Subject: Six-rotor crop sprayer, 30 L

Hello,

We supply spraying contractors who work small and steep fields where tractors do damage. They need a battery-powered six-rotor spraying drone that one person can fill and fly. Please design it for 3,000 aircraft a year, at a middle price.

It must carry 30 L or 30 kg of liquid. Empty, with its battery, it should weigh 32.2 kg. Full thrust must be at least 1.8 times the full weight, for gusts. We want 1.5 to 4 L/min over a swath of 3 to 6 m, and one battery must empty one tank at 4 L/min.

Our customers own 14-cell, 51.8 V, 22 Ah packs: 173 x 106 mm in plan, 254 mm high below the head, 7 kg, with blade contacts under the head's rear overhang. The aircraft must take these. Battery and tank must both come out upwards, without tools, while it stands on the ground.

For transport it must fold by hand, without tools, into 1.5 m length, 1.2 m width and 0.9 m height. The propellers stay on.

It will land full in 100 mm stubble, and only the landing gear may touch. Allow for drift at touchdown, with the skids dragging at half the aircraft's weight. It lives with pesticide, dust and sun, and is hosed down every evening.

The builder is an agricultural drone maker. It has no composite lay-up shop, and assembles by hand at benches, so please don't rely on skilled fitting.

Regards,
Product manager, field equipment

The designer's answer:

**What the aircraft has to carry**

The pieces, wiring and hoses add up to about 37 kg with the battery, so I size for 67 kg full, not for 62.2 kg. Hover then takes 67 x 9.81 / 6 = 110 N a rotor. The drive's peak is 225 N.

- Arm: 225 N at up to 632 mm from its hinge, 142 N m.
- Landing with drift: 0.5 x 67 x 9.81 / 4 = 82 N a leg. At 516 mm down the leg from its socket this is 42 N m. If one skid's two legs bear the whole weight and drag, it is 85 N m, and their lean adds 329 N x 164 mm = 54 N m across it, together 100 N m.
- Rotor speed in hover runs from about 30 Hz empty to 41 Hz full, so the structure will be shaken there.

**Decisions**

1. **36-inch propellers on a circle of 1,014 mm radius.** Neighbouring rotors stand 1,014 mm apart, which leaves 100 mm between 914 mm discs. Full hover draws about 180 A, and empty hover 180 x (37/67)^1.5 = 74 A. At a mean of about 125 A, 7.5 minutes of spraying take 16 Ah of the 22. With 30-inch propellers the current rises by a fifth and the same job takes 19 Ah, which leaves too little for the flights out and back.

2. **Tank and battery drop in between two beams.** A tank slung below the frame would have to come out sideways between the legs. Here its shoulders rest on the beams and its body hangs through. I take the liquid's centre as 79 mm ahead of the middle; the battery is 145 mm behind it. Full, they leave 23 - 10 = 13 N m nose-down, which 7 N more at the nose and 7 N less at the tail correct. Quarter-turn latches hold both: four for the tank, two for the battery.

3. **A fuselage of two equal trays, two beams and two plates.** A one-piece shell needs lay-up, or a mould about a metre long. One tray mould serves both ends. Beams and arm roots are all 50 mm high, so a 3 mm aluminium arch plate above and the tray's floor below grip them together. The beams are 40 x 50 x 1.5 mm. With all rotors at full thrust, and no relief from the weight, each sees about 225 N m near its middle, or 62 MPa at a rivet-nut hole. Hollow dowels bedded in epoxy take up the errors of the hole pattern, so nobody has to fit holes by hand.

4. **Side arms fold level, end arms fold down.** Rigid end arms would make the aircraft over 2.1 m long. If front and rear hinges stood equally far out, both folded arms would share one line, and 565 + 632 mm do not fit into the 806 mm between the hinges. So the front hinges stand 66 mm further out, and the front arms pass outside the rear ones.

5. **A screwed sleeve locks each hinge.** A lever latch is quicker, but one hook would take 142 N m over some 50 mm, 2.8 kN, and its wear would show as arm droop. The M52 x 2 sleeve pulls two butting faces together. Its stress at the joint is 142,000 / 4,890 = 29 MPa. The price is nine turns an arm. A greased O-ring resists loosening. A hand's torque of some 10 N m gives only 1 to 2 kN, while full thrust needs over 10 kN to keep the faces shut. They will part slightly on one side, where the sleeve then bears the load, so the hinge must pass a fatigue and wear test before release.

6. **Bought carbon tubes, 40 x 37 mm.** Where the rear tube leaves its knuckle, 225 N x 528 mm / 1,683 mm³ = 71 MPa. The rivets sit level with the axis, where lifting loads stress the tube least. Die-cast aluminium halves form the hinges.

7. **Direct drive.** The propeller takes about 4.6 N m in full hover and 9.4 N m at 225 N. The motor gives 4.8 N m rated and 10.5 N m peak, so no reducer is used; the nose rotor's 4.9 N m is a weak spot, see below. The shaft runs in two 6901 bearings, and its head passes the thrust to the lower one. A 40 N spring seats the upper one, so casting tolerance can't load the balls. The speed controller is bonded under the motor base, which carries its heat away.

8. **Folding blades held at both ends of their pivots.** At 3,530 rpm a 115 g blade pulls 0.115 x 0.21 x 370² = 3.3 kN. The hub takes half. A 3 mm plate ties the pivots' upper ends and takes the rest: 1,650 / 39 mm² = 42 MPa beside its slot.

9. **Eight nozzles under the four side rotors.** They spread the liquid over 1.9 m before the downwash carries it further. One pump feeds the front four and one the rear four. At 4 L/min each nozzle passes 0.5 L/min, which a size 015 tip does at about 2.2 bar. At 1.5 L/min one pump runs alone, so four tips still get 1.2 bar. The pumps reach 4.8 bar.

10. **Tubular landing gear in nylon joints.** The 25 x 1.5 mm legs see 100,000 / 614 = 163 MPa in the drift case; 6061-T6 yields at 240 MPa. Crossbars stop them from spreading. Slit sockets, drawn tight by bolts, remove the play.

11. **Wet and electrical sides kept apart.** Hose joints lie under the tray floors, and boards above them under foam-sealed canopies. Each board feeds three drives. The heavy links between the boards run in the left beam, the rear hose and a signal cable in the right. Arm leads and spray hoses run inside the tubes; in the side arms they lie in waves, which give the length for folding.

**Making**

- Trays, cradle, sockets, tees and fork shells: moulded PA6-GF30. Ribs and draft follow from this, and the trays' dowel holes are drilled in a jig.
- Canopies: moulded ASA. Caps: moulded PP.
- Tank: rotationally moulded HDPE, 3 mm, with necks and lugs welded on.
- Roots, knuckles, controller cases, motor bases, bells and hubs: die-cast A380, machined only at seats, threads and bores. At 18,000 drives a year the dies pay.
- Beams, legs, skids and drop rods: sawn 6061 tube. Crossbars: bent.
- Lock sleeves and tube clamps: sawn extrusions, then machined.
- Arch plates, brackets and electronics plate: laser-cut sheet. Hub plates: stamped.
- Rotor shafts and pivot bushes: turned 303 stainless steel. Hollow dowels: turned 6061 tube.
- Feet and beam bushes: moulded EPDM. Gaskets: die-cut. Distribution boards: six-layer FR4 with heavy copper.
- Bought: tubes, motor sets, controllers, blades, pumps, flow meters, nozzles, radars, flight electronics and battery.

**Assembly and service**

1. Lay the beams in the nose tray, slide leg sockets and tank stops on from the tail end, and bring the tail tray up under the beams.
2. Fit the landing gear, radars and battery cradle.
3. Fit pumps, plumbing and boards, and screw down the main cables while the boards lie open.
4. Bed the dowels in epoxy, and bolt roots and beams under the arch plates.
5. Add hinges, tubes, drives and nozzle drops, with leads and hoses fed through.
6. Fit the flight electronics, tank, canopies and battery. Check the motors' order, then fit the propellers.

With the hub off, six screws free a motor with its speed controller; its leads leave the arm once the lamp is unplugged, their tie cut and their power plugs taken off. Four canopy screws open an electrical bay.

**Check against the brief**

- 30 L: met by estimate, about 33 L brimful (21 L in the body, 12 L in the head). To be confirmed by filling.
- 32.2 kg empty: **missed**, about 37 kg by estimate. A bought composite shell would save only part of the 4.8 kg too much, as what it replaces weighs about 3.9 kg: trays 1.7, beams 0.8, arch plates 0.6, dowels and bolts 0.8. Does the buyer accept 37 kg, for which thrust and battery are sized, or should we price such a shell, which comes nearer but still misses?
- Thrust: met for seconds at a time, 225 / 110 = 2.05 times the full weight.
- Flow: met on paper, to be tested with the hoses' losses.
- Swath: to be tested in flight.
- One battery a tank at 4 L/min: met by estimate, to be flown. At 1.5 L/min a tank lasts 20 minutes and needs more than one battery.
- Customers' packs: met at nominal size, but the cradle's ramps leave only 0.5 mm on each side of the 173 mm, and the latches 0.3 mm above the head; to be tried with a batch of packs. Their heads and contacts, drawn by assumption, must be measured before the cradle's mould is made.
- Folded size: met, about 1.28 x 1.04 x 0.79 m. The end arms clear a flat floor by only about 11 mm as they swing down. In stubble they would strike, so we must ask the buyer whether folding on flat ground will do.
- Tool-free folding, tank and battery: met, as sleeves, quarter-turn latches and the suction hoses' couplings are all worked by hand.
- Stubble: met on firm ground, the lowest point besides the gear is the obstacle radar's aerial, at about 124 mm. Skids that sink 24 mm use this up; for softer soil the radar must sit higher.
- Drift landing: met for the legs by the sum above; the nylon sockets and a hard touchdown are to be tested.
- Hosing down: to be tested.
- Pesticide, dust and sun: not shown. Canopies, lamps and hoses must be soaked in the customers' agents, the tank needs a UV-stabilised grade, and the 6901 bearings must be sealed ones.
- One person to fill and fly: the filler necks open at about 0.75 m height; to be tried.
- Builder's benches: no lay-up, as the carbon tubes are bought. Dowel bedding and phase soldering are to be tried with the builder's staff.
- Middle price: not costed.

Weak spots: the sleeves have no positive catch, so each needs a check by hand before flight. One that unscrews lets its arm fold in the air, so each knuckle must get a thumb-released spring catch that stops the tightened sleeve from turning back. This need is missed so far. The freed sleeve slides 46 mm out over the knuckle, and its narrowest bore leaves only 1.2 mm round the 43 mm waist. A catch there must press flat into this gap, yet rise behind the tightened sleeve. Its spring, its hold on the 1.4 mm casting wall and its life in dust have to be worked out and tried. Full hover uses 96% of the motor's rated torque, and 102% at the nose, which lifts 7 N more, until the first litres are sprayed. The motor set must be rated above these 4.9 N m, and the nose motor's heat must be measured in full hover. Two frame modes are estimated at 31 to 38 Hz, inside the rotors' range, and need a run-up test. If the frame resonates, it must be stiffened until both lie well above 41 Hz, while the arms' own bending modes stay below the rotors' range. This costs mass. The arm leads have no fuses, because a blown one would stop a rotor in flight. But a chafed lead could burn, so each needs a fuse at its board that carries full thrust and blows only on a short, when that rotor is lost anyway. This need is missed too: the fuse must bear 80 A for seconds and break a short at a full pack's 58.8 V, and its rating and its place in the board's heavy copper have to be worked out. The fuse must be tested with the customers' packs, whose own fuse or protection would stop all six rotors if it acted first.

The model that follows has neither the sleeve catches nor the lead fuses yet, nor any stiffening. No aircraft may be delivered before both are in and the run-up and hinge tests are passed. Dies must wait for the catches, a prototype's run-up and hinge tests and the buyer's answer on mass, as each can change castings or trays.

design.py (build123d, millimetres) builds the pieces and their assembly, and ends with product, the parts list, where each made piece names the folder of its shop programs. Its other words: bodies: what moves as one, the first standing still; joins: how the copies of a body hold; joints: a tree, each at 0 in the pose drawn; stops: copies that meet at the end of a range; couples: gears, screws, belts and cables; order: each copy with the way it comes from, and how far; show: about six seconds of the product at work; carries: the load of its use; yearly: how many are made in a year; spec: the ratings, loads, sizes and flows of such a product; drives: what moves each axis; tools: tool points with their payload; balances: it walks, flies, swims or balances; harnesses: wires and cables with their ends, holds and runs, cut to length. Part 1 of 4:

FILE: design.py
"""Six-rotor crop sprayer, 30 L, with folding arms. The nose points to -y."""
import functools
import math
from collections import defaultdict

from build123d import *


# Arms. A hinge's frame has x along the arm, its origin on the butting faces, and folds toward +y.
ROTOR_CIRCLE, ARM_Z, ARM_SWEEP = 1014, 590, 10
TUBE_D, TUBE_WALL, TUBE_SEAT, TUBE_END = 40, 1.5, 12, 44
REACH = {"front": 565, "rear": 632, "end": 491}  # hinge to rotor
ROOT_END = {"front": 768, "rear": 768, "end": 599}  # rotor to the root's inner end
ROOT_BOLTS = {"front": (752, 687), "rear": (752, 687), "end": (582, 539)}
ROOT_SIDE, ROOT_WALL, ROOT_BOLT_Y, ROOT_SHOULDER = 50, 1.8, 12, 28
HEAD_D, HEAD_L, TAIL_D, WAIST_D, WAIST, KNUCKLE_L, RIVET_D, RIVET_X = 49.5, 32, 45, 43, (40, 64), 104, 3.2, 88
LOCK_D, LOCK_PITCH, LOCK_FROM, LOCK_TO = 52, 2, -21, -3  # M52 x 2
LOCK_RING, RING_GROOVE, RING_SEAT = (49, 2), 2.8, 52.6  # the O-ring is greased, and squeezed 10%
SLEEVE_D, SLEEVE_BORE, SLEEVE_FROM, SLEEVE_TO, SLEEVE_TRAVEL, SLEEVE_RIBS = 56.4, 50.1, 1 - ROOT_SHOULDER, 38, 46, 12
PIVOT_Y, LUG_R, LUG_HALF, LUG_PLAY, HINGE_WEB, PASSAGE_D, PIN_D, PIN_L, FOLD = 15, 6.5, 11, 0.25, 11, 44, 6, 32, 100
PIN_TIGHT, PIN_FREE = PIN_D - 0.03, PIN_D + 0.05
RIVET_BORE = RIVET_D + 0.1  # ISO 15983
ANTENNA_X, ANTENNA_SCREW_Y, ROOT_VENT_X, KNUCKLE_SEAM = -70, 16, -50, 79
ANTENNA_STUD = (7, 7)  # the lead leaves its side, and runs under the root's roof
GLUE_GAP = 0.2

# Drive. Its frame has x along the arm, and its origin where the rotor's axis meets the tube's.
CLAMP_FROM, CLAMP_OD, CLAMP_TOP, CLAMP_FOOT, CLAMP_EAR, CLAMP_SLIT = -58, 47, 25, -39, 7, 3
CLAMP_SCREWS, CLAMP_SCREW_Z, STRAP_SLOTS, STRAP_SLOT = (-48, -14, 30), -28.5, (-36, 14), (28, 3)
STRAP_HOLES, STRAP_HOLE = (-19, -3), 3.3
LEAD_X, LEAD_HOLE, LEAD_WEB_Z, HOSE_HOLE, LINER_HOLE, TUBE_DRAIN, LAMP_SCREW_X = -45, 20, 21, 14, 12, 4, 37
CASE_FROM, CASE_TO, CASE_HALF, CASE_TOP, CASE_WALL, LID_TOP = -94, 52, 30, 47, 2.5, 50
CASE_SCREWS = [(x, y) for x in (-52, 12) for y in (-22, 22)]  # the outer pair is reached through the stator
HOOD_SCREWS = [(-76, y) for y in (-22, 22)]
CASE_GASKET, CASE_RIM = (3.4, 1.5), CASE_TOP - 1  # width and thickness of the foam, which the lid squeezes by a third
PHASE_HOLE, PHASE_PITCH, PHASE_D, CONTROLLER_FROM, CONTROLLER_Z, WINDING_H = (-36, -9), 7, 6.2, -10, 36, 4
KEY_D, KEY_L, KEY_AT, ACCESS_R = 4, 14, (0, 15.5), 25
STATOR_D, STATOR_H, STATOR_BORE, STATOR_Z, POST_TOP = 96, 16, 30, 61, 80
SHAFT_D, BEARING_D, BEARING_W, BELL_BORE, PILOT_D, PILOT_TOP = 12, 24, 6, 10, 16, 96  # bearing 6901
BELL_D, YOKE_BORE, YOKE_Z, YOKE_TOP, BELL_TOP, VENTS = 104, 100, 54, 87, 94, 16
SPIGOT_D, STATOR_SEAT = YOKE_BORE + 0.14, STATOR_BORE - 0.04  # both take retaining compound
BEARING_SEAT, JOURNAL_D = BEARING_D - 0.01, SHAFT_D + 0.005  # M7 and k5
FLOATING_SEAT, PRELOAD_GAP = BEARING_D + 0.02, 1  # G7: the upper outer ring finds its place on a wave spring, and retaining compound then keeps it from creeping
BEARING_SPACER = (15, SHAFT_D + 0.2, POST_TOP - CASE_TOP - 2 * BEARING_W)
HUB_SCREWS = [(x, y) for x in (-10, 10) for y in (-16, 16)]
BLADE_PIVOT, BLADE_Z, BLADE_ROOT_H, WASHER_T, HUB_PLATE_T, BLADE_FOLD = 47, 109.5, 8.3, 0.5, 3, 107
PIVOT_BUSH, PIVOT_SPIGOT, PIVOT_HOLE, HUB_WASHER = (12, 6.2, 10), (8.95, 2.7), 9, (22, 6.6, 2)
BLADE_SEAT = BLADE_Z - BLADE_ROOT_H / 2 - WASHER_T
HUB_PLATE_Z = BLADE_SEAT + PIVOT_BUSH[2]
HUB_PLATE = [(7, 12, 6), (12, 9, 6), (33, 9, 6), (39, 13, 8), (54, 13, 8), (63, 6, 5)]  # a quarter: x, y, corner radius
HUB_SLOT = (13, 30, 5)
# From the pivot: station, leading edge, trailing edge, thickness, pitch, rise. 36 inch over the tips.
BLADE_ROWS = [(16, 12, -12, 7, 0, 0), (32, 13, -15, 7, 7, 0), (70, 20, -30, 7, 16, 0), (110, 25, -42, 7, 18, 0),
              (160, 25, -40, 6, 16, 1), (240, 22, -34, 4.5, 14, 1), (330, 16, -24, 3.5, 12, 2), (398, 10, -16, 2.2, 10, 2), (410, 5, -13, 1.6, 10, 2)]

# Nozzle drops, in the drive's frame.
ROD_D, ROD_WALL, ROD_TOP, ADAPTER_END, FORK_Z, STUB, SPIGOT = 20, 1.5, -43.5, -79, -228, 18, 16
HOSE_D, BRANCH_HOSE_D = 8, 6
ADAPTER_SCREWS = [(x, y) for x in (-19, 19) for y in (-14, 14)]
BRANCH_W, BRANCH_H, BRANCH_R, FORK_WALL, ELBOW_D, ELBOW_DROP = 16, 20, 5, 2.4, 19.5, 18
BRANCHES = [(-1, 210, 14), (1, 104, 30)]  # side, length between centres, slope
EAR_D, EAR_HALF, EAR_BACK, EAR_UP, HUB_EAR, FORK_TONGUE = 7, 4.5, 16, 13, (-12.5, 14), 1
NOZZLE_THREAD, NOZZLE_PITCH, HOLDER_D, HOLDER_L, HOLDER_NECK = 13.2, 1.34, 16, 10, 9  # G1/4
BARB_END, HOLDER_BARB_Z, TEE_BARB_Z, TEE_BARB_SLOPE, TEE_TOP, TEE_WEB = 11, 5.8, 1, 30, 22, 3

# Frame. Tray and canopy are drawn for the tail, about the product's own origin in x and y.
FLOOR_Z, FLOOR_T, TRAY_H, RIB_T = 562, 3, 42, 3.4
DECK_Z = FLOOR_Z + FLOOR_T
BEAM_X, BEAM_W, BEAM_H, BEAM_WALL, BEAM_END, BEAM_R = 150, 40, 50, 1.5, 290, 2
BEAM_Z, BEAM_TOP = DECK_Z + BEAM_H / 2, DECK_Z + BEAM_H
BEAM_BOLT_X, BEAM_BOLTS, BEAM_DRAINS, BAND_Y = 158, (232, 275), (-165, 15), 58
# The arch plate above and the tray's floor below take the arms' bending to the beams, through hollow dowels
ARCH_T, DOWEL_PAD, DOWEL_HOLE, ARCH_POST = 3, 1.5, 10, (66, 421)
ARCH_PLAN = [(38, 417, 30), (117, 384, 14), (121, 348, 10), (143, 300, 30), (143, 218, 8), (172, 218, 8), (172, 300, 30), (183, 350, 12), (217, 362, 8), (213, 393, 8), (140, 426, 30), (52, 488, 20)]
DOWEL_D, DOWEL_BORE, DOWEL_SEAT, DOWEL_SPIGOT = 13, 7, 13.4, DOWEL_HOLE - 0.04
DOWEL_SPIGOTS = (FLOOR_T + DOWEL_PAD - 0.1, ARCH_T - 0.3)  # lengths below and above
COLLAR_PLAY, RIVET_NUT = 0.25, (6, 11)
CANOPY_PLAN = [(67, 262), (82, 250), (138, 250), (170, 215), (179, 215), (179, 407), (69, 494)]
WING_PLAN = [(172, 249), (231, 341), (216, 426), (126, 435), (126, 280)]
LOUVRES, LOUVRE_DEEP = [(9, 44, 461, 471), (-44, -9, 461, 471), (-46, 46, 477, 481)], 0.8
TRAY_PLAN = [(125, 268), (125, 216), (174, 216), (174, 262), (225.5, 342), (211.5, 421), (144, 428), (67, 489)]
APRON = [(70, 211.5), (119, 211.5), (126, 216), (126, 269), (52, 269), (52, 245)]  # carries the pumps, and stops the tank forward
CANOPY_WALL = 2.5
FOAM_T, FOAM_W, FOAM_SQUEEZE, ROOT_SEAL_AT = 3.5, 5, 0.95, {"front": 671.5, "rear": 671.5, "end": 525}  # from the rotor
TOWERS = [(72, 446, 632), (192, 334, 620)]  # x, y, top
LEAD_GROMMET, HOSE_GROMMET, WALL_GROMMET, GROMMET_HOLE, KEYHOLE = (101, 338), (143, 324), (20, 591), 18, 12
WEEP_HOLES = [(100, 280), (95, 410)]
TIE_Z, TIE_RIBS = 590, [(110, 368.5, ARM_SWEEP), (-110, 368.5, -ARM_SWEEP), (-24, 405, 30), (98, 322, 180), (-98, 322, 180)]  # x, y, heading
BOARD_Y, BOARD_Z, BOARD_SIZE, BOARD_T, TERMINAL_X = 322, 577, (160, 96), 2.4, 20
BOARD_HOLES = [(x, y) for x in (-30, 30) for y in (-42, 42)]
TERMINALS = {1: (TERMINAL_X, -5), -1: (-TERMINAL_X, 15)}  # plus and minus; staggered, so that both links leave to one side
DRIVE_SOCKETS = [(x, y) for y in (33, -33) for x in (70, -70)]
STANDOFF_H, SHELF_T, SHELF_FROM, SHELF_TO, SHELF_HALF = 35, 1.5, -80, 48, 37
SHELF_Z = BOARD_Z + BOARD_T + STANDOFF_H
TEE_Y, TEE_Z, TEE_EAR, TEE_HALF, ELBOW_TILT = 400, 529, 14, 22, 21  # all joints of the plumbing lie under the floor
METER_X, METER_Y, METER_Z, METER_EAR, METER_HALF, ARM_GROMMET = 85, 373, 541, 21, 38, (58, TEE_Y)
PUMP_X, PUMP_Y, PUMP_Z, PUMP_BACK, PUMP_PORT = 91, -313, 410, 27, (32, 92)
PUMP_SCREWS = [(x, z) for x in (-32, 32) for z in (2, 62)]
BRACKET_T, BRACKET_HALF, BRACKET_H, BRACKET_FLANGE, CHEEK, CHEEK_TAB = 2, 48, 164, (34, 28), 38, (20, 12)  # the flange's corner, and a tab's
BRACKET_SCREWS = [(x, y) for x in (-28, 28) for y in (-19, 25)]

# Tank and battery.
TANK_WALL, TANK_R, TANK_TOP, TANK_WAIST, DENT_SLOPE = 3, 7, 748, 122, 38
TANK_PAD, TANK_PAD_Y = (26, 210, 4), -64
LATCH_L, LATCH_W, LATCH_T, LATCH_SHOULDER, LATCH_PLAY = 40, 12, 4.4, (6, 5), 0.3
TANK_LUG, TANK_LUGS, UNDER_BEAM_X = (7, 30, 24), (-135, 15), 143  # a lug's reach, length and height, and their places
NECK_X, NECK_Y, NECK_Z, NECK_TILT, NECK_D, NECK_H, NECK_HOLE = 153, -79, 754, 32, 76, 33, 60
NECK_PITCH, NECK_THREAD, NECK_WALL, GASKET_SEAT = 3, 15, 4, 1.2
CAP_D, CAP_H, CAP_WALL, CAP_FLUTES, GASKET_T, SQUEEZE = 118, 22, 3, 14, 2, 0.4
OUTLET_X, OUTLET_Y, OUTLET_Z, OUTLET_HOLE, OUTLET_STEM, VENT_HOLE = 18, -182, 282, 16, 12, 5
DRAIN_Y, DRAIN_Z, DRAIN_D, DRAIN_H, DRAIN_HOLE = -135, 240, 40, 21, 25
CRADLE_Y, CRADLE_HALF, CRADLE_DEPTH, CRADLE_Z, CRADLE_TOP, CRADLE_WALL = 145, 120, 120, 366, 654, 3
CRADLE_SCREWS = (116, 164)
PACK, PACK_HEAD, GUIDE_H, GUIDE_RAMP = (173, 106, 254), (107, 34), 42, 30  # the head's half-width and height
LATCH_TOWER = (116, CRADLE_Z + CRADLE_WALL + PACK[2] + PACK_HEAD[1] + LATCH_PLAY)  # x, top
SOCKET_Y, SOCKET_SCREW_X = 226, 44

# Landing gear. Places on a leg are measured up from the skid's axis.
SKID_X, SKID_Z, SKID_D, SKID_L, FOOT_D, FOOT_L, GEAR_WALL = 328, 17, 20, 680, 34, 45, 1.5
LEG_Y, LEG_D, LEG_LEAN, LEG_FROM, LEG_TO, COLLAR_D, SOCKET_MOUTH, TEE_MOUTH = 197, 25, 18.5, 13, 570, 31, 516, 52
PINCH_R, PINCH_IN, PINCH_HALF, SOCKET_SCREW_Y = 20, 9, 5.25, 7
SOCKET_HALF, BEAM_SLIT, BEAM_PINCH = 17, 1, (30, 7.25, -17)  # x, y and z of the two bolts that draw a socket tight on its beam
SOCKET_WALL, SOCKET_HEEL, SOCKET_HOLLOW = 3.4, 2, 21.5  # the heel thickens the wall where the leg bears, and the hollow above the leg cores it out
BAR_AT, BAR_D, BAR_START, BAR_CORNER, BAR_BEND_R, BAR_SCREW = 224, 16, 15, 58, 64, 29
RADAR_SCREWS = [(x, y) for x in (-33, 33) for y in (-16, 16)]
SHEET_T, RADAR_AHEAD, RADAR_BEHIND, RADAR_UP, RADAR_HALF = 2, 67, 36, 32, 40
COMPASS, COMPASS_Y = (36, 20, 10), 24  # behind the crossbar, 0.4 m from the power cables
BAR_COLLAR, SKID_COLLAR, TUBE_PLAY, LEG_SEAT = BAR_D + 5, SKID_D + 6, 0.3, LEG_D + 0.15

CUT = Mode.SUBTRACT
SIDES = (1, -1)


def sin(a):
    return math.sin(math.radians(a))


def cos(a):
    return math.cos(math.radians(a))


def tan(a):
    return math.tan(math.radians(a))


BAR_X = SKID_X - BAR_AT * sin(LEG_LEAN) - BAR_CORNER * cos(LEG_LEAN)
BAR_Z = SKID_Z + BAR_AT * cos(LEG_LEAN) - BAR_CORNER * sin(LEG_LEAN)


# Sketches and features that many pieces use.
def outline(points, r=0):
    """A polygon; a third number on a point is that corner's radius."""
    face = Face(Wire.make_polygon([(p[0], p[1], 0) for p in points]))
    if face.normal_at().Z < 0:
        return outline(points[::-1], r)
    for p in points:
        if radius := (p[2] if len(p) > 2 else r):
            face = face.fillet_2d(radius, [face.vertices().sort_by_distance((p[0], p[1], 0))[0]])
    return face


def oblong(x0, x1, y0, y1, r=0):
    return outline([(x0, y0), (x1, y0), (x1, y1), (x0, y1)], r)


def both_sides(half):
    return [*half, *[(-p[0], *p[1:]) for p in half[::-1]]]


def inset(points, by):
    """The anticlockwise polygon with each side moved in."""
    moved = []
    for a, b, c in zip([points[-1], *points], points, [*points[1:], points[0]]):
        m, n = (Vector(p[1] - q[1], q[0] - p[0]).normalized() for p, q in ((a, b), (b, c)))
        shift = (m + n) * (by / (1 + m.dot(n)))
        moved.append((b[0] + shift.X, b[1] + shift.Y))
    return moved


def drafted(points, z0, z1, draft):
    """A prism on an anticlockwise polygon, which narrows from z0 to z1."""
    ends = ((points, z0), (inset(points, abs(z1 - z0) * tan(draft)), z1))
    low, high = ([(x, y, z) for x, y in ring] for ring, z in ends)
    sides = [[low[k - 1], low[k], high[k], high[k - 1]] for k in range(len(points))]
    return Solid(Shell([Face(Wire.make_polygon(ring)) for ring in (low, high, *sides)]))


def wall(a, b, z0, z1, t=RIB_T):
    """A drafted rib from a to b."""
    n = Vector(a[1] - b[1], b[0] - a[0]).normalized() * (t / 2)
    return drafted([(p[0] + s * n.X, p[1] + s * n.Y) for p, s in ((a, -1), (b, -1), (b, 1), (a, 1))], z0, z1, 0.6)


def pad(sketch, start, end, plane=Plane.XY, draft=0, mode=Mode.ADD):
    """Extrudes a sketch along the plane's normal, from start to end."""
    face = plane.offset(start) * sketch
    extrude(face if end > start else -face, abs(end - start), taper=draft, mode=mode) if not draft else add(tapered(face, plane.z_dir * (end - start), draft), mode=mode)


def tapered(face, way, angle):
    solid = Solid.extrude(face, way)
    sides = [f for f in solid.faces() if abs(f.normal_at().dot(way.normalized())) < 0.5]
    return solid.draft(sides, Plane(face.center(), z_dir=way), angle)


def round_bar(a, b, d, d2=None):
    way = Vector(b) - Vector(a)
    on = Plane(a, z_dir=way)
    return Solid.make_cone(d / 2, d2 / 2, way.length, on) if d2 else Solid.make_cylinder(d / 2, way.length, on)


def boss(a, b, d, d2=None):
    add(round_bar(a, b, d, d2))


def bore(a, b, d, d2=None):
    add(round_bar(a, b, d, d2), mode=CUT)


def bosses(points, z0, z1, d, d2=None, mode=Mode.ADD):
    add([round_bar((x, y, z0), (x, y, z1), d, d2) for x, y in points], mode=mode)


def bores(points, z0, z1, d, d2=None):
    bosses(points, z0, z1, d, d2, CUT)


def turned(profile, axis=Axis.Z, mode=Mode.ADD):
    """Revolves a profile of (diameter, place along the axis) about Z or X."""
    half = Plane.XZ * outline([(d / 2, h) for d, h in profile]) if axis == Axis.Z else outline([(h, d / 2) for d, h in profile])
    revolve(half, axis, mode=mode)


def facet(a, b, c, depth=0):
    """Cuts off what lies above the plane through three points, and above its mirror image."""
    for s in SIDES:
        p, q, r = (Vector(s * x, y, z) for x, y, z in (a, b, c))
        n = (q - p).cross(r - p)
        split(bisect_by=Plane(p, z_dir=n if n.Z > 0 else -n).offset(-depth), keep=Keep.BOTTOM)


def ring_of(r, count, start=0):
    return [(r * cos(start + k * 360 / count), r * sin(start + k * 360 / count)) for k in range(count)]


def mirrored(points):
    return [(s * x, y) for s in SIDES for x, y in points]


def point(frame, *p):
    return tuple(round(v, 3) for v in (frame * Pos(*p)).position)


def way(frame, *v):
    return tuple(round(c, 6) for c in (frame * Pos(*v)).position - frame.position)


def drive_frame(bearing, heading):
    return Pos(ROTOR_CIRCLE * cos(bearing), ROTOR_CIRCLE * sin(bearing), ARM_Z) * Rot(0, 0, heading)


CENTRE = [(0, 0)]


# Frame
WALL_HOLES = [((s * WALL_GROMMET[0], TRAY_PLAN[0][1], WALL_GROMMET[1]), (0, 1, 0), GROMMET_HOLE, 11) for s in SIDES]
TIE_FRAMES = [Pos(x, y, TIE_Z) * Rot(0, 0, heading) for x, y, heading in TIE_RIBS]
WALL_HOLES += [(point(frame, 0, -1.5, -5.5), way(frame, 0, 1, 0), 6, 5) for frame in TIE_FRAMES]


DOWELS = [*mirrored([*[point(drive_frame(30, ARM_SWEEP), -x, -ROOT_BOLT_Y, 0)[:2] for x in ROOT_BOLTS["rear"]], *[(BEAM_BOLT_X, y) for y in BEAM_BOLTS]]),
          *[(-ROOT_BOLT_Y, ROTOR_CIRCLE - x) for x in ROOT_BOLTS["end"]]]
WALL_HOLES += [((x, y, FLOOR_Z - DOWEL_PAD), (0, 0, 1), DOWEL_HOLE, 9) for x, y in DOWELS]


def make_tray(drilled_wall=True):
    """Ribbed end of the fuselage, with channels for three arm roots and both beams."""
    side, top, web_x = drive_frame(30, ARM_SWEEP), DECK_Z + TRAY_H, TRAY_PLAN[2][0] - RIB_T / 2 - 0.2
    gap = ROOT_SIDE / 2 + 0.2 + RIB_T / 2
    rim = inset(both_sides(TRAY_PLAN), RIB_T / 2 + 0.2)
    near, far = ([point(side, x, y, 0)[:2] for x in (-ROOT_END["rear"], -674)] for y in (-gap, gap))
    cross_y = ROTOR_CIRCLE - ROOT_END["end"] + 5
    tall = [(rim[0], rim[1]), (rim[2], (web_x, 355)), ((web_x, 286), (187, 286)), ((187, 286), rim[4]), (rim[4], near[1]), (rim[6], point(side, -738, gap, 0)[:2]), (rim[6], rim[7]), (rim[7], (gap, rim[7][1])),
            near, far, ((gap, cross_y), (gap, rim[7][1])), ((gap, cross_y), (108, cross_y)), ((108, cross_y), far[0]), (rim[0], (rim[0][0], BEAM_END))]
    half = [((gap, 446), (65, 446)), ((76.5, 451.5), (89.5, 468)), ((48, cross_y), (48, rim[7][1])), ((gap, 467), (48, 467)),
            ((web_x, 312), (203, 312)), ((192, 341), (192, 358.5)), ((192, 312), (192, 327)), ((web_x, 334), (185, 334)), ((71, 212.9), (118, 212.9)), *[((x, 213), (x, 236)) for x in (76, 97)]]
    low = [((0, y), (x, y)) for y, x in ((312, 126), (352, 118), (376, 98))] + [((x, rim[0][1]), (x, cross_y)) for x in (44, 76)]
    pump_screws = [(PUMP_X + x, -PUMP_Y - PUMP_BACK - BRACKET_T - y) for x, y in BRACKET_SCREWS]
    apron = [*[((x, 235), (x, rim[0][1])) for x in (76, 97)], *[((x, y), (x, 312)) for x, y in pump_screws[1::2]]]
    meter_screws = mirrored([(METER_X, METER_Y + s * METER_EAR) for s in SIDES])
    tee_post, ear = [(0, TEE_Y + TEE_EAR)], TEE_Z + 1.5
    board_screws = [(x, BOARD_Y + y) for x, y in BOARD_HOLES]
    with BuildPart() as tray:
        pad(outline(both_sides(TRAY_PLAN)), FLOOR_Z, DECK_Z)
        for s in SIDES:
            pad(outline([(s * x, y) for x, y in APRON]), FLOOR_Z, DECK_Z)
        bosses(DOWELS, FLOOR_Z, FLOOR_Z - DOWEL_PAD, 26, 20)
        add(wall(rim[-1], rim[0], DECK_Z, top))
        for ribs, z, t in ((tall, top, RIB_T), (half, DECK_Z + 30, 2.4), (apron, DECK_Z + 7, 2.2), (low, DECK_Z + 4, 2.2)):
            add([wall((s * a[0], a[1]), (s * b[0], b[1]), DECK_Z, z, t) for a, b in ribs for s in SIDES])
        add([wall(point(frame, -6, 0, 0), point(frame, 6, 0, 0), DECK_Z, TIE_Z, 3) for frame in TIE_FRAMES])
        bosses(mirrored({tuple(p) for rib in tall[2:] for p in rib}), DECK_Z, top, RIB_T + 0.3, RIB_T - 0.7)
        for x, y, z, screw in (*[(*tower, 3.4) for tower in TOWERS], (*ARCH_POST, BEAM_TOP, 4.5)):
            bosses(mirrored([(x, y)]), DECK_Z, z, 17, 14)
            bores(mirrored([(x, y)]), FLOOR_Z, z - 3, 12, 9)
            bores(mirrored([(x, y)]), z - 3, z, screw)
        bosses(mirrored(pump_screws), DECK_Z, DECK_Z + 8, 8.4, 8)
        bores(mirrored(pump_screws), FLOOR_Z, DECK_Z + 8, 3.2)
        bosses(meter_screws, DECK_Z, DECK_Z + 8, 6.9, 6.5)
        bores(meter_screws, FLOOR_Z, DECK_Z + 8, 2.4)
        bosses(tee_post, FLOOR_Z, ear, 11.6, 9)
        bores(tee_post, DECK_Z, ear + 8, 6.4, 4.6)
        bores(tee_post, ear, ear + 8, 2.4)
        bosses(board_screws, DECK_Z, BOARD_Z, 8.5, 8)
        bores(board_screws, DECK_Z, BOARD_Z, 4)
        bores(mirrored([LEAD_GROMMET, HOSE_GROMMET, ARM_GROMMET]), FLOOR_Z, DECK_Z, GROMMET_HOLE)
        bores(mirrored(WEEP_HOLES), FLOOR_Z, DECK_Z, 3)
        for x, z in mirrored([WALL_GROMMET]):  # the battery's leads drop in with their lugs on
            pad(oblong(x - KEYHOLE / 2 - 0.2, x + KEYHOLE / 2 + 0.2, rim[0][1] - 4, rim[0][1] + 4), top, z + 4, draft=1, mode=CUT)
        if drilled_wall:
            drilled(WALL_HOLES)
    return tray.part


def make_arch_plate():
    with BuildPart() as plate:
        pad(outline(both_sides(ARCH_PLAN)), 0, ARCH_T)
        bores(DOWELS, 0, ARCH_T, DOWEL_HOLE)
        bores(mirrored([ARCH_POST]), 0, ARCH_T, 4.5)
        bores(mirrored([TOWERS[0][:2]]), 0, ARCH_T, 17)
    return plate.part


@functools.cache
def canopy_skin(depth):
    """The canopy's faceted body, a depth under its outer face."""
    plan = inset(both_sides(CANOPY_PLAN), depth)
    with BuildPart() as ridge:
        add(drafted(plan, FLOOR_Z, 700, 1))
        facet((0, 490, 658), (60, 490, 658), (0, 308, 697), depth)
        facet((0, 308, 697), (60, 308, 697), (0, 250, 691), depth)
        facet((55, 490, 658), (68, 308, 697), (80, 308, 688), depth)
        facet((70, 492, 644), (80, 308, 688), (87, 308, 672), depth)
        facet((0, 486, 659), (60, 486, 659), (0, 493, 651), depth)
    with BuildPart() as wing:
        add(drafted(inset(WING_PLAN, depth), FLOOR_Z, 680, 1))
        facet((146, 432, 627), (216, 425, 627), (146, 421, 646), depth)
        facet((230, 342, 622), (178, 261, 622), (170, 266, 640), depth)
    with BuildPart() as skin:
        add([drafted(plan, FLOOR_Z, 680, 1), wing.part, wing.part.mirror(Plane.YZ)])
        facet((69, 492, 642), (203, 421, 640), (88, 312, 674), depth)
        facet((203, 421, 640), (88, 312, 674), (176, 260, 641), depth)
        facet((205, 421, 640), (215, 426, 629), (230, 341, 622), depth)
        facet((160, 260, 647), (178, 260, 634), (178, 215, 627), depth)
        add(ridge.part)
    return skin.part


def canopy_windows():
    """Notches, open below, for the arm roots, the beams with their bolts, the tray's aprons and the battery leads."""
    half, low = ROOT_SIDE / 2 + FOAM_T - FOAM_SQUEEZE, FLOOR_Z - 1
    arch = Solid.extrude(Plane.YZ.offset(-5) * outline(both_sides([(half + 0.2, low - ARM_Z), (half - 0.4, half, 6)])), (16, 0, 0))
    right = [drive_frame(30, ARM_SWEEP) * Pos(-ROOT_SEAL_AT["rear"], 0) * arch, drafted([(123, 205), (175.6, 205), (175.6, 258), (123, 258)], low, BEAM_TOP + 4, 1),
             round_bar((BEAM_BOLT_X, BEAM_BOLTS[0], low), (BEAM_BOLT_X, BEAM_BOLTS[0], BEAM_TOP + 10.5), 23, 21)]
    back = [drafted([(-x, 245), (x, 245), (x, 270), (-x, 270)], low, z, 2) for x, z in ((32, WALL_GROMMET[1] + 8), (126, DECK_Z + 9))]
    return [*right, *[w.mirror(Plane.YZ) for w in right], drive_frame(90, 90) * Pos(-ROOT_SEAL_AT["end"], 0) * arch, *back]


def make_skirt_seal():
    """Foam strip round the tray's edge, on which the canopy's skirt seals"""
    plan = both_sides(TRAY_PLAN)
    inner, outer = ([(x, max(y, 219)) for x, y in points[2:-2]] for points in (plan, inset(plan, -FOAM_T)))
    with BuildPart() as strip:
        pad(outline([*outer, *inner[::-1]]), FLOOR_Z, DECK_Z)
    return strip.part


def make_root_seal():
    """Foam strip over a root, in the canopy's notch"""
    h = ROOT_SIDE / 2
    with BuildPart() as strip:
        pad(outline(both_sides([(h + FOAM_T - 0.1, -h), (h + FOAM_T - 0.4, h + FOAM_T, 4 + FOAM_T)])), 0, FOAM_W, Plane.YZ)
        for section in (root_section(), oblong(0.4 - h, h - 0.4, -h, 0)):
            pad(section, 0, FOAM_W, Plane.YZ, mode=CUT)
    return strip.part


def make_canopy():
    with BuildPart() as louvres:
        for x0, x1, y0, y1 in LOUVRES:
            pad(oblong(x0, x1, y0, y1, 1), 668, 656, draft=3)
        add(canopy_skin(LOUVRE_DEEP), mode=CUT)
    with BuildPart() as canopy:
        add(canopy_skin(0))
        add(louvres.part, mode=CUT)
        add(canopy_skin(CANOPY_WALL), mode=CUT)
        add(canopy_windows(), mode=CUT)
        for x, y, z in TOWERS:
            add([round_bar((s * x, y, z), (s * x, y, z + 40), 6.4, 7.4) & canopy_skin(CANOPY_WALL / 2) for s in SIDES])
            bores(mirrored([(x, y)]), z, z + 15, 2.3)
    return canopy.part


def beam_holes(s):
    """The holes of the beam on side s: mouth, direction, diameter, depth."""
    x, top, down = s * (BEAM_BOLT_X - BEAM_X), BEAM_H / 2, (0, 0, -1)
    return [*[((x, e * y, top), down, DOWEL_SEAT, BEAM_H + 5) for y in BEAM_BOLTS for e in SIDES],
            *[((x, y, top), down, RIVET_NUT[0], 4) for y in CRADLE_SCREWS],
            *[((s * BEAM_W / 2, e * LEG_Y + s * SOCKET_SCREW_Y, 0), (-s, 0, 0), RIVET_NUT[0], 4) for e in SIDES],
            *[((s * (UNDER_BEAM_X - BEAM_X), y, -top), (0, 0, 1), RIVET_NUT[0], 4) for y in (BAND_Y, *TANK_LUGS)],
            *[((s * BEAM_W / 2, y, -4), (-s, 0, 0), 5, 4) for y in BEAM_DRAINS]]


def drilled(holes):
    add([round_bar(at, Vector(at) + Vector(along) * depth, d) for at, along, d, depth in holes], mode=CUT)


def beam(s):
    with BuildPart() as tube:
        with BuildSketch(Plane.XZ):
            RectangleRounded(BEAM_W, BEAM_H, BEAM_R)
            RectangleRounded(BEAM_W - 2 * BEAM_WALL, BEAM_H - 2 * BEAM_WALL, BEAM_R - BEAM_WALL, mode=CUT)
        extrude(amount=BEAM_END, both=True)
        drilled(beam_holes(s))
        for at, along, d, _ in beam_holes(s):
            if d == RIVET_NUT[0]:
                bore(at, Vector(at) + Vector(along) * 0.5, d + 1, d)
    return tube.part


def make_left_beam():
    return beam(1)


def make_right_beam():
    return beam(-1)


def make_hollow_dowel():
    """Its spigots locate it in tray and arch plate, and its bolt clamps these on its shoulders, so that no hollow wall is squeezed.
    Epoxy beds it in the wider holes of the root or beam, where it takes up the errors of the hole pattern and leaves no play."""
    low, high = -DOWEL_SPIGOTS[0], BEAM_H + DOWEL_SPIGOTS[1]
    with BuildPart() as dowel:
        turned([(DOWEL_BORE, low), (DOWEL_SPIGOT - 0.6, low), (DOWEL_SPIGOT, low + 0.3), (DOWEL_SPIGOT, 0), (DOWEL_D, 0), (DOWEL_D, BEAM_H), (DOWEL_SPIGOT, BEAM_H),
                (DOWEL_SPIGOT, high - 0.3), (DOWEL_SPIGOT - 0.6, high), (DOWEL_BORE, high)])
    return dowel.part


def make_beam_bush():
    """Keeps cables and hose off a beam's sawn end"""
    w, h = BEAM_W / 2, BEAM_H / 2
    with BuildPart() as bush:
        for by, r, z0, z1, draft, mode in ((0.3, 2, 0, 1.5, 0, Mode.ADD), (BEAM_WALL - 0.35, 1, 0, -8, 1, Mode.ADD), (BEAM_WALL + 1.6, 3, 1.5, -8, 1, CUT)):
            pad(oblong(by - w, w - by, by - h, h - by, r), z0, z1, draft=draft, mode=mode)
    return bush.part


def beam_collar(half, t, heel=0):
    """A moulded collar that slides over a beam, drafted both ways from its middle. A heel adds to its floor and to the foot of its inboard wall."""
    w, h = BEAM_W / 2 + COLLAR_PLAY + t, BEAM_H / 2 + COLLAR_PLAY + t
    for s in SIDES:
        pad(outline([(-w - heel, -h - heel, BEAM_R + t + heel), (w, -h - heel), (w, h), (-w, h)], BEAM_R + t), 0, s * half, Plane.XZ, 1)


def beam_window(half, lands):
    """The collar's drafted opening, with narrow straight lands that bear on the beam from end to end."""
    w, h = BEAM_W / 2 + COLLAR_PLAY, BEAM_H / 2 + COLLAR_PLAY
    for s in SIDES:
        pad(oblong(-w, w, -h, h, BEAM_R), 0, s * half, Plane.XZ, -0.6, CUT)
    for land in lands:
        pad(land, -half, half, Plane.XZ)


STOP_HOLES = [((UNDER_BEAM_X - BEAM_X, 0, -BEAM_H / 2 - COLLAR_PLAY - 3), (0, 0, 1), 4.5, 6)]


def make_tank_stop(screw_holes=True):
    """A band round the beam, whose three ribs stop the tank rearward."""
    with BuildPart() as band:
        beam_collar(5, 3)
        for s in SIDES:
            for z in (-12, 0, 12):
                pad(oblong(-BEAM_W / 2 - 11.5, -BEAM_W / 2 - 2, z - 1.7, z + 1.7, 1), 0, s * 5, Plane.XZ, 1)
        beam_window(5, [Pos(UNDER_BEAM_X - BEAM_X, -BEAM_H / 2) * oblong(-4, 4, -1, 0)])
        if screw_holes:
            drilled(STOP_HOLES)
    return band.part


def make_transport_strap():
    """Ties one side's two folded arms to the beam. For flight it is folded on itself, behind its eyelet"""
    with BuildPart() as strap:
        pad(oblong(-10, 10, -8, 20, 3), 0, 1.2)
        pad(oblong(10, 108, -3, 8, 5), -10, 10, Plane.YZ)
        bores(CENTRE, 0, 1.2, 4.3)
    return strap.part


def make_turn_latch():
    """Holds the tank or the battery down; a quarter turn frees it. It is balanced, and a spring washer keeps it as set"""
    with BuildPart() as latch:
        pad(oblong(-LATCH_L / 2, LATCH_L / 2, -LATCH_W / 2, LATCH_W / 2, 5.5), 0, LATCH_T, draft=1)
        bosses(CENTRE, 0, LATCH_T, 16, 15.8)
        for s in SIDES:
            pad(oblong(s * 7, s * 13, -1.3, 1.3, 1), LATCH_T, LATCH_T + 7, draft=1)
        bores(CENTRE, 0, LATCH_T, LATCH_SHOULDER[0] + 0.35, LATCH_SHOULDER[0] + 0.25)
    return latch.part


def cradle_plan(depth):
    w, d = CRADLE_HALF, CRADLE_DEPTH / 2
    return inset(both_sides([(w - 14, -d), (w, 14 - d), (w, -24), (w - 9, -17), (w - 9, 17), (w, 24), (w, d - 14), (w - 14, d)]), depth)


def make_battery_cradle():
    """Hangs on both beams. Its deck carries the battery socket, and its two towers the latches."""
    floor, deck, lip = CRADLE_Z + CRADLE_WALL, BEAM_TOP + 3.5, BEAM_X + BEAM_W / 2 + 0.2
    y0, y1, back = CRADLE_SCREWS[0] - CRADLE_Y - 10, CRADLE_SCREWS[1] - CRADLE_Y + 10, SOCKET_Y - CRADLE_Y
    (tower_x, tower_top), guide = LATCH_TOWER, PACK[0] / 2 + 0.5
    towers = mirrored([(tower_x, 0)])
    with BuildPart() as ramps:  # lead the pack in from the wall
        add([wall((guide, y), (CRADLE_HALF - 3.5, y), floor, floor + 100, 3.8) for y in (-35, 35)])
        split(bisect_by=Plane((guide, 0, floor + GUIDE_H), z_dir=(-cos(GUIDE_RAMP), 0, sin(GUIDE_RAMP))), keep=Keep.BOTTOM)
    with BuildPart() as cradle:
        add([drafted(cradle_plan(0), BEAM_TOP, z, 0.6) for z in (CRADLE_Z, CRADLE_TOP)])
        pad(oblong(-lip - 6.5, lip + 6.5, y0, y1), BEAM_TOP, deck, draft=1)
        pad(oblong(-54, 54, 0, back + 20, 4), BEAM_TOP, deck, draft=1)
        for s in SIDES:
            add(wall((s * (lip + 1.7), y0), (s * (lip + 1.7), y1), BEAM_TOP, DECK_Z + 4))
            add([wall((s * (lip + 1), y), (s * (lip + 6.5), y), BEAM_TOP, DECK_Z + 4, 3) for y in (y0 + 2, y0 + 19, y0 + 36, y1 - 13, y1 - 2)])
            add([wall((s * (CRADLE_HALF - 10), y), (s * (lip + 5), y), deck, deck + 4, 2.6) for y in (y0 + 2, y0 + 36, y1 - 2)])
            add(wall((s * 92, 2 - CRADLE_DEPTH / 2), (s * 92, 72.5 - CRADLE_Y), BEAM_TOP, BEAM_TOP - 45, 3))  # stops the tank rearward
            add(wall((s * 52, CRADLE_DEPTH / 2 - 2), (s * 52, back + 16), BEAM_TOP, BEAM_TOP - 14, 2.6))
        bosses(towers, deck, tower_top, 14, 12.6)
        add(drafted(cradle_plan(CRADLE_WALL - 0.4), CRADLE_TOP, floor, 0.6), mode=CUT)
        add([ramps.part, ramps.part.mirror(Plane.YZ)])
        bores(towers, BEAM_TOP, tower_top - 8, 9, 7.8)
        bores(towers, tower_top - 8, tower_top, 5)
        add(drafted([(-42, 50), (42, 50), (42, 66), (-42, 66)], CRADLE_TOP, deck, 3), mode=CUT)
        pad(oblong(-35.3, 35.3, back - 14.3, back + 14.3, 2), BEAM_TOP, deck, draft=-1, mode=CUT)
        pad(oblong(-31, 31, back, back + 21), BEAM_TOP, deck, draft=-1, mode=CUT)
        with BuildSketch(Plane.XY.offset(CRADLE_Z)):
            with GridLocations(40, 32, 4, 3):
                SlotOverall(26, 8)
        extrude(amount=CRADLE_WALL, mode=CUT)
        bosses(mirrored([(SOCKET_SCREW_X, back)]), BEAM_TOP, BEAM_TOP - 7, 8.4, 8)
        bores(mirrored([(SOCKET_SCREW_X, back)]), BEAM_TOP - 7, deck, 3.2)
        bores(mirrored([(BEAM_BOLT_X, y - CRADLE_Y) for y in CRADLE_SCREWS]), BEAM_TOP, deck, 4.8)
    return cradle.part


def make_battery():
    """The pack with its head: handle, a ledge at each side for the latches, and the nose that carries its blade contacts."""
    w, d, h, (ledge, head) = PACK[0] / 2, PACK[1] / 2, PACK[2], PACK_HEAD
    back = SOCKET_Y - CRADLE_Y
    with BuildPart() as pack:
        pad(oblong(-w, w, -d, d, 8), 0, h)
        chamfer(pack.edges().group_by(Axis.Z)[0], 3)
        pad(oblong(-ledge, ledge, -d - 3.5, d + 3.5, 14), h, h + head)
        pad(oblong(-w - 3.5, w + 3.5, -d - 3.5, d + 3.5, 11.5), h, h - 8, draft=GUIDE_RAMP)
        pad(outline(both_sides([(w, h - (ledge - w) / tan(GUIDE_RAMP)), (ledge, h)])), -12, 12, Plane.XZ)
        pad(oblong(-35, 35, 0, back + 14, 4), h + 2.5, h + 26)
        pad(outline(both_sides([(60, h + head - 1), (50, h + 58, 8)])), -9, 9, Plane.XZ)
        pad(outline(both_sides([(49, h + head), (43, h + 50, 4)])), -9, 9, Plane.XZ, mode=CUT)
        for s in SIDES:
            pad(oblong(s * TERMINAL_X - 1.5, s * TERMINAL_X + 1.5, back - 9, back + 9), h - 12, h + 3)
    return pack.part


def make_battery_socket():
    with BuildPart() as socket:
        pad(oblong(-35, 35, -14, 14, 2), -38, 7)
        pad(oblong(-50, 50, -10, 10, 4), 0, 3)
        bores(mirrored([(SOCKET_SCREW_X, 0)]), 0, 3, 4.3)
        for s in SIDES:
            pad(oblong(s * TERMINAL_X - 1.5, s * TERMINAL_X + 1.5, -9.2, 9.2), -9, 7, mode=CUT)
    return socket.part


# Tank
def neck_frame(s):
    return Pos(s * NECK_X, NECK_Y, NECK_Z) * Rot(0, s * NECK_TILT, 0)


def dent(plane, x0, x1, y0, y1, deep, depth):
    """A hollow with sloping flanks, sunk under the plane, in a skin that lies a depth under the outer face."""
    add(plane.location * drafted(inset([(x0, y0), (x1, y0), (x1, y1), (x0, y1)], -1 / tan(DENT_SLOPE) - depth / sin(DENT_SLOPE)), 1, -deep - depth, 90 - DENT_SLOPE), mode=CUT)


@functools.cache
def tank_lumps():
    """The faceted cores which, rounded off, make up the tank."""
    r, shoulder = TANK_R, BEAM_TOP + TANK_PAD[2]
    sole = Plane((0, -211, 258), z_dir=(0, -sin(6), cos(6))).offset(r)
    seat = [point(neck_frame(1), x, y, -NECK_H) for x, y in ((0, 0), (0, 50), (50, 0))]
    with BuildPart() as head:
        pad(outline(inset(both_sides([(134, -245), (168, -200), (168, 48), (134, 82)]), r)), shoulder + r, TANK_TOP - r)
        facet(*seat, r)
        facet((135, 0, 729), (135, 50, 729), (168, 0, 692), r)
        for y0, y1, deep in ((-290, -217, 11), (-106, -72, 9), (50, 120, 11)):
            dent(Plane.XY.offset(TANK_TOP), -84, 84, y0, y1, deep, r)
    with BuildPart() as neck_seat:
        pad(outline(inset([(x, NECK_Y + y) for x, y in ((104, -70), (128, -70), (167.5, -22), (167.5, 22), (128, 70), (104, 70))], r)), 660, TANK_TOP)
        facet(*seat, r)
    with BuildPart() as brow:
        pad(outline(inset(both_sides([(58, -259), (80, -240), (80, -200)]), r)), 626, TANK_TOP - 11 - r)
        split(bisect_by=Plane((0, -245, 628), z_dir=(0, 1, 1)).offset(r), keep=Keep.TOP)
    lumps = [head.part, neck_seat.part, neck_seat.part.mirror(Plane.YZ), brow.part]
    cheek = [(12, -158), (58, -211), (100, -211), (TANK_WAIST - 0.5, -188), (TANK_WAIST - 0.5, -158)]
    for plan in (both_sides([(TANK_WAIST, OUTLET_Y), (TANK_WAIST, 48), (98, 72)]), cheek, [(-x, y) for x, y in cheek[::-1]]):
        with BuildPart() as column:
            pad(outline(inset(plan, r)), 240, 660)
            split(bisect_by=sole, keep=Keep.TOP)
        with BuildPart() as haunch:  # centres the tank between the beams
            pad(outline(inset([(x + math.copysign(3.5, x) * (abs(x) > 90), y) for x, y in plan], -1)), shoulder + r, shoulder - 10, draft=45)
        lumps += [column.part, haunch.part]
    return lumps


@functools.cache
def tank_skin(depth):
    """The tank's body, a depth under its outer face."""
    lumps = [lump.solid().offset_3d(None, TANK_R - depth) for lump in tank_lumps()]
    sump, sump_d = DRAIN_Z + DRAIN_H + depth, DRAIN_D + 6 - 2 * depth * tan(20)
    with BuildPart() as skin:
        add(lumps)
        for s in SIDES:
            flank = Plane((s * TANK_WAIST, 0, 0), x_dir=(0, s, 0), z_dir=(s, 0, 0))
            # The upright flutes run out at the bottom
            for y0, y1, z0, z1, deep in ((-90, -52, 230, 596, 2.5), (-164, -102, 230, 372, 2.5), (-4, 36, 364, 376, 2), (-4, 36, 490, 502, 2)):
                dent(flank, *sorted((s * y0, s * y1)), z0, z1, deep, depth)
        boss((0, DRAIN_Y, sump), (0, DRAIN_Y, sump + 11), sump_d, sump_d + 22 / tan(40))
    return skin.part


TANK_HOLES = [*[(point(neck_frame(s), 0, 0, -NECK_H), way(neck_frame(s), 0, 0, -1), NECK_HOLE, 24) for s in SIDES],
              *[((s * OUTLET_X, OUTLET_Y, OUTLET_Z), (0, 1, 0), OUTLET_HOLE, 10) for s in SIDES], ((0, DRAIN_Y, DRAIN_Z + DRAIN_H), (0, 0, 1), DRAIN_HOLE, 12)]


def make_tank():
    with BuildPart() as tank:
        add(tank_skin(0))
        add(tank_skin(TANK_WALL), mode=CUT)
        drilled([(Vector(at) - along, along, d, TANK_WALL + 2) for at, along, d, _ in TANK_HOLES])
    return tank.part


def tank_neck(d, high, hole):
    """z = 0 is the sealing face."""
    # The necks are threaded apart and spin-welded on
    floor, spigot = TANK_WALL - high, hole - 0.1
    with BuildPart() as neck:
        turned([(d - 2 * NECK_WALL, 0), (d - 1.6, 0), (d, -0.8), (d, -high), (spigot, -high), (spigot, -high - 2.5), (spigot - 1, -high - 3), (hole - 5, -high - 3), (hole - 4.7, floor), (d - 2 * NECK_WALL - 0.7, floor)])
    return neck.part


def make_filler_neck():
    return tank_neck(NECK_D, NECK_H, NECK_HOLE)


def make_drain_neck():
    return tank_neck(DRAIN_D, DRAIN_H, DRAIN_HOLE)


def cap_bore(d):
    """The thread, and the recess that keeps the gasket"""
    return [(d, -NECK_THREAD), (d, -GASKET_SEAT), (d - 3.3, -GASKET_SEAT), (d - 3.3, 0), (0, 0)]


def make_filler_cap():
    """A threaded skirt inside a fluted grip; z = 0 is the face on the gasket."""
    low = CAP_WALL - CAP_H
    with BuildPart() as cap:
        turned([(0, CAP_WALL - 0.8), (CAP_D - 26, CAP_WALL - 0.8), (CAP_D - 22, CAP_WALL), (CAP_D - 5, CAP_WALL), (CAP_D - 1, 1), (CAP_D, low), (CAP_D - 8, low), (CAP_D - 9, 0),
                (NECK_D + 5.6, 0), (NECK_D + 5, -NECK_THREAD), *cap_bore(NECK_D)])
        bores(ring_of(CAP_D / 2 + 12, CAP_FLUTES), low, CAP_WALL, 28, 29.4)
        bores(CENTRE, 0, CAP_WALL, VENT_HOLE)
    return cap.part


def make_vent_valve():
    """Its duckbill lets air in as the tank empties, and its umbrella lets warm air out"""
    top, stem = CAP_WALL - 0.8, VENT_HOLE + 0.5
    with BuildPart() as valve:
        turned([(1.5, top + 0.8), (8, top + 0.8), (10, top), (stem, top), (stem, 0), (stem + 1, 0), (3, -6), (1.5, -6)])
    return valve.part


def washer(d, hole, t):
    with BuildPart() as ring:
        with BuildSketch():
            Circle(d / 2)
            Circle(hole / 2, mode=CUT)
        extrude(amount=t)
    return ring.part


GASKETS = {"filler": (NECK_D - 2.8, NECK_D - 14), "drain": (DRAIN_D - 2.8, DRAIN_D - 14)}  # 0.5 tight in their caps


def make_filler_gasket():
    return washer(*GASKETS["filler"], GASKET_T)


def make_drain_gasket():
    return washer(*GASKETS["drain"], GASKET_T)


def make_tank_pad():
    with BuildPart() as strip:
        with BuildSketch():
            RectangleRounded(*TANK_PAD[:2], 3)
        extrude(amount=TANK_PAD[2])
    return strip.part


def make_tank_lug():
    """Its ledge catches under a latch, and its ramps lead the tank in between the beams. z = 0 lies on the tank, and y points down."""
    # Hot-plate welded to the tank's flank, from which the mould could not draw it
    reach, long, high = TANK_LUG
    with BuildPart() as lug:
        add([wall((x, 2), (x, high - 1), 0, reach - 0.3, 2.4) for x in (-12, 0, 12)])
        split(bisect_by=Plane((0, high, 2), z_dir=(0, sin(20), cos(20))), keep=Keep.BOTTOM)
        pad(oblong(-long / 2, long / 2, 0, high), 0, 2.5, draft=1)
        pad(oblong(-long / 2, long / 2, 0, 3.5), 0, reach, draft=1)
    return lug.part


def make_drain_cap():
    with BuildPart() as cap:
        turned([(0, 2.5), (DRAIN_D + 3, 2.5), (DRAIN_D + 5, 1.5), (DRAIN_D + 5.6, -NECK_THREAD), *cap_bore(DRAIN_D)])
        rib = drafted([(DRAIN_D / 2 + 1, -1.6), (DRAIN_D / 2 + 4.2, -1.6), (DRAIN_D / 2 + 4.2, 1.6), (DRAIN_D / 2 + 1, 1.6)], -NECK_THREAD, 1, 1.5)
        add([Rot(0, 0, k * 30) * rib for k in range(12)])
    return cap.part


def make_tank_outlet():
    """Elbow with a barbed stem and a strainer; z points into the tank, the hose leaves along y."""
    with BuildPart() as outlet:
        with BuildSketch(Plane.XY.offset(-2)):
            RegularPolygon(13, 6)
        extrude(amount=-4)
        turned([(0, -22), (16, -22), (16, -5), (OUTLET_STEM, -5), (OUTLET_STEM, 7), (OUTLET_STEM + 1.4, 7), (OUTLET_STEM - 1, 12), (OUTLET_STEM - 1, 24), (0, 24)])
        boss((0, 0, -14), (0, 20, -14), 12)
        bore((0, 0, -19), (0, 0, 24), 8.5)
        bore((0, 0, -14), (0, 20, -14), 8)
    return outlet.part


def make_outlet_bush():
    """Top-hat grommet, squeezed by a fifth between the outlet's stem and the tank's wall"""
    d = OUTLET_HOLE + 1
    with BuildPart() as bush:
        turned([(OUTLET_STEM, -2), (22, -2), (22, 0), (d, 0), (d, TANK_WALL), (d + 0.6, TANK_WALL), (d - 2, 7), (OUTLET_STEM, 7)])
    return bush.part

def hinge_end(s, lugs, gaps):
    """The butting end on the side s of the joint: a D-shaped cable way, the fold's stop face, and the lugs."""
    flat, web, out = PIVOT_Y - LUG_R - 0.5, s * HINGE_WEB, 30
    way_in = Solid.extrude(Plane.XY.offset(-out) * outline([(0, flat), (web, flat - 0.6), (web, -out), (0, -out)]), (0, 0, 2 * out))
    add(round_bar((0, 0, 0), (web, 0, 0), PASSAGE_D, TUBE_D - 3 if s > 0 else PASSAGE_D - 3) & way_in, mode=CUT)
    pad(outline([(0, PIVOT_Y), (s * 12 * tan(FOLD / 2), PIVOT_Y + 12), (0, PIVOT_Y + 12)]), -out, out, mode=CUT)
    for z0, z1 in lugs:
        add(round_bar((0, PIVOT_Y, z0), (0, PIVOT_Y, z1), 2 * LUG_R) & round_bar((-10, 0, 0), (10, 0, 0), HEAD_D - 0.3))
    for z0, z1 in gaps:
        bores([(0, PIVOT_Y)], z0, z1, 2 * (LUG_R + LUG_PLAY))
        pad(oblong(-4, 4, flat - 1, PIVOT_Y), max(z0, -18), min(z1, 18), mode=CUT)


def root_hollow(kind):
    """The two corners away from the dowels are rounded wider than the leads that slide in them"""
    start, h, step = REACH[kind] - ROOT_END[kind], ROOT_SIDE / 2 - ROOT_WALL, -ROOT_SHOULDER - 4
    core = tapered(Plane.YZ.offset(start) * outline([(h, -h, 3), (h, h, 3), (-h, h, 10), (-h, -h, 10)]), Vector(step - start, 0, 0), {"front": 0.7, "rear": 1, "end": 1.2}[kind])
    return core + round_bar((step, 0, 0), (-HINGE_WEB, 0, 0), PASSAGE_D - 2, PASSAGE_D - 3.4)


def root_holes(kind):
    """The dowels' holes. The antenna's are in both faces, so that one front root serves both sides."""
    h, upright = ROOT_SIDE / 2, Rot(90 * (kind == "end"), 0, 0)
    holes = [(point(upright, REACH[kind] - x, ROOT_BOLT_Y, h), way(upright, 0, 0, -1), DOWEL_SEAT, ROOT_SIDE + 5) for x in ROOT_BOLTS[kind]]
    antenna = [((ANTENNA_X, y, s * h), (0, 0, -s), d, 8) for s in SIDES for y, d in ((0, 10), (ANTENNA_SCREW_Y, 3), (-ANTENNA_SCREW_Y, 3))]
    vents = [((ROOT_VENT_X, s * h, 0), (0, -s, 0), RIVET_D, 8) for s in SIDES]
    return holes + (antenna + vents) * (kind == "front")


def root_section():
    h = ROOT_SIDE / 2
    return outline([(h, 0), (h - 0.4, h, 4), (0.4 - h, h, 4), (-h, 0), (0.4 - h, -h, 4), (h - 0.4, -h, 4)])


def root(kind, holes=True):
    """The fixed half of a hinge: a hollow square bar that ends in the lock's thread and a fork."""
    start, h, groove = REACH[kind] - ROOT_END[kind], ROOT_SIDE / 2, LOCK_FROM - RING_GROOVE
    upright = Rot(90 * (kind == "end"), 0, 0)
    with BuildPart() as piece:
        pad(root_section(), start, -ROOT_SHOULDER, Plane(upright * Plane.YZ.location))
        for s in SIDES:
            pad(outline([(-ROOT_SHOULDER, 0), (-ROOT_SHOULDER, s * 30), (-ROOT_SHOULDER - 0.7, s * 30)]), -30, 30, Plane(upright * Plane.XZ.location), mode=CUT)
        turned([(0, -ROOT_SHOULDER - 1), (LOCK_D - 0.2, -ROOT_SHOULDER - 1), (LOCK_D - 0.2, groove), (LOCK_RING[0], groove), (LOCK_RING[0], LOCK_FROM), (LOCK_D, LOCK_FROM),
                (LOCK_D, LOCK_TO - 1.25), (HEAD_D, LOCK_TO), (HEAD_D, 0), (0, 0)], Axis.X)
        add(root_hollow(kind), mode=CUT)
        hinge_end(-1, [(LUG_HALF, h), (-h, -LUG_HALF)], [(-LUG_HALF, LUG_HALF)])
        if holes:
            bores([(0, PIVOT_Y)], -h, h, PIN_FREE)
            drilled(root_holes(kind))
    return piece.part


def make_front_root():
    return root("front")


def make_rear_root():
    return root("rear")


def make_end_root():
    return root("end")


RIVET_HOLES = [((RIVET_X, y * TAIL_D / 2, z * TAIL_D / 2), (0, -y, -z), RIVET_BORE, 5) for y, z in ((1, 0), (0, 1), (-1, 0), (0, -1))]


def make_knuckle(holes=True):
    """The folding half of a hinge, bonded over the tube. Its two level holes take rivets, and the glue goes in by the others."""
    lug, (a, b) = LUG_HALF - LUG_PLAY, WAIST
    with BuildPart() as knuckle:
        turned([(0, 0), (HEAD_D, 0), (HEAD_D, HEAD_L), (TAIL_D, HEAD_L), (TAIL_D, a), (WAIST_D, a + 3), (WAIST_D, b), (TAIL_D, b + 5),
                (TAIL_D, KNUCKLE_SEAM - 0.7), (TAIL_D - 0.8, KNUCKLE_SEAM), (TAIL_D, KNUCKLE_SEAM + 0.7), (TAIL_D, KNUCKLE_L - 1), (TAIL_D - 1.4, KNUCKLE_L),
                (TUBE_D + 1.2, KNUCKLE_L), (TUBE_D + GLUE_GAP, KNUCKLE_L - 0.5), (TUBE_D + GLUE_GAP, TUBE_SEAT), (TUBE_D - 2.6, TUBE_SEAT), (TUBE_D - 3, HINGE_WEB), (0, HINGE_WEB)], Axis.X)
        hinge_end(1, [(-lug, lug)], [(lug, 25), (-25, -lug)])
        if holes:
            bores([(0, PIVOT_Y)], -25, 25, PIN_TIGHT)
            drilled(RIVET_HOLES)
    return knuckle.part


def sleeve_section():
    """The extruded section, with ribs for the hand."""
    r = SLEEVE_D / 2
    with BuildSketch() as section:
        Circle(r)
        with PolarLocations(0, SLEEVE_RIBS):
            add(outline([(r - 1, -2.4), (r + 1.4, -1.4), (r + 1.4, 1.4), (r - 1, 2.4)]))
        Circle(TAIL_D / 2 - 0.5, mode=CUT)
    return section.sketch.face()


SLEEVE_INSIDE = [(RING_SEAT + 1, SLEEVE_FROM), (RING_SEAT, SLEEVE_FROM + 1.5), (RING_SEAT, LOCK_FROM + 0.5), (SLEEVE_BORE, LOCK_FROM + 0.5), (SLEEVE_BORE, HEAD_L), (TAIL_D + 0.4, HEAD_L), (TAIL_D + 0.4, SLEEVE_TO)]
SLEEVE_NOSE = [(SLEEVE_D - 4, SLEEVE_TO), (SLEEVE_D - 0.4, SLEEVE_TO - 4), (SLEEVE_D - 0.4, 14), (SLEEVE_D + 4, -2)]  # the ribs run out into a smooth nose


def make_lock_sleeve():
    """A union nut: it screws on the root and draws the knuckle's head against it."""
    with BuildPart() as sleeve:
        pad(sleeve_section(), SLEEVE_FROM, SLEEVE_TO, Plane.YZ)
        turned([(0, SLEEVE_FROM), *SLEEVE_INSIDE, (0, SLEEVE_TO)], Axis.X, CUT)
        bore((LOCK_FROM, 0, 0), (0, 0, 0), LOCK_D)
        turned([*SLEEVE_NOSE, (SLEEVE_D + 4, SLEEVE_TO)], Axis.X, CUT)
    return sleeve.part


def tube_holes(kind):
    r, x = TUBE_D / 2, RIVET_X - REACH[kind]
    holes = [((LEAD_X, 0, r), (0, 0, -1), LEAD_HOLE, 12), ((LAMP_SCREW_X, -r, 0), (0, 1, 0), 2.4, 4), *[((x, s * r, 0), (0, -s, 0), RIVET_BORE, 4) for s in SIDES]]
    return [*holes, ((0, 0, -r), (0, 0, 1), TUBE_DRAIN if kind == "end" else HOSE_HOLE, 10)]


def arm_tube(kind):
    """Carbon and epoxy. Each arm's first bending modes lie under the rotors' 29 to 41 Hz, for which the short end arms have a softer lay-up.
    Plies at 45 degrees put the twisting mode above these speeds."""
    with BuildPart() as tube:
        with BuildSketch(Plane.YZ.offset(TUBE_END)):
            Circle(TUBE_D / 2)
            Circle(TUBE_D / 2 - TUBE_WALL, mode=CUT)
        extrude(amount=TUBE_SEAT - REACH[kind] - TUBE_END)
        drilled(tube_holes(kind))
    return tube.part


def make_front_tube():
    return arm_tube("front")


def make_rear_tube():
    return arm_tube("rear")


def make_end_tube():
    return arm_tube("end")


def make_antenna():
    with BuildPart() as antenna:
        turned([(0, 0), (26, 0), (26, 11), (24, 13), (23, 52), (21, 53), (0, 53)])
        pad(oblong(-15, 15, -20, 20, 8), 0, 3)
        bosses(CENTRE, 0, -ANTENNA_STUD[1], ANTENNA_STUD[0])
        bores([(0, s * ANTENNA_SCREW_Y) for s in SIDES], 0, 3, 3.2)
    return antenna.part
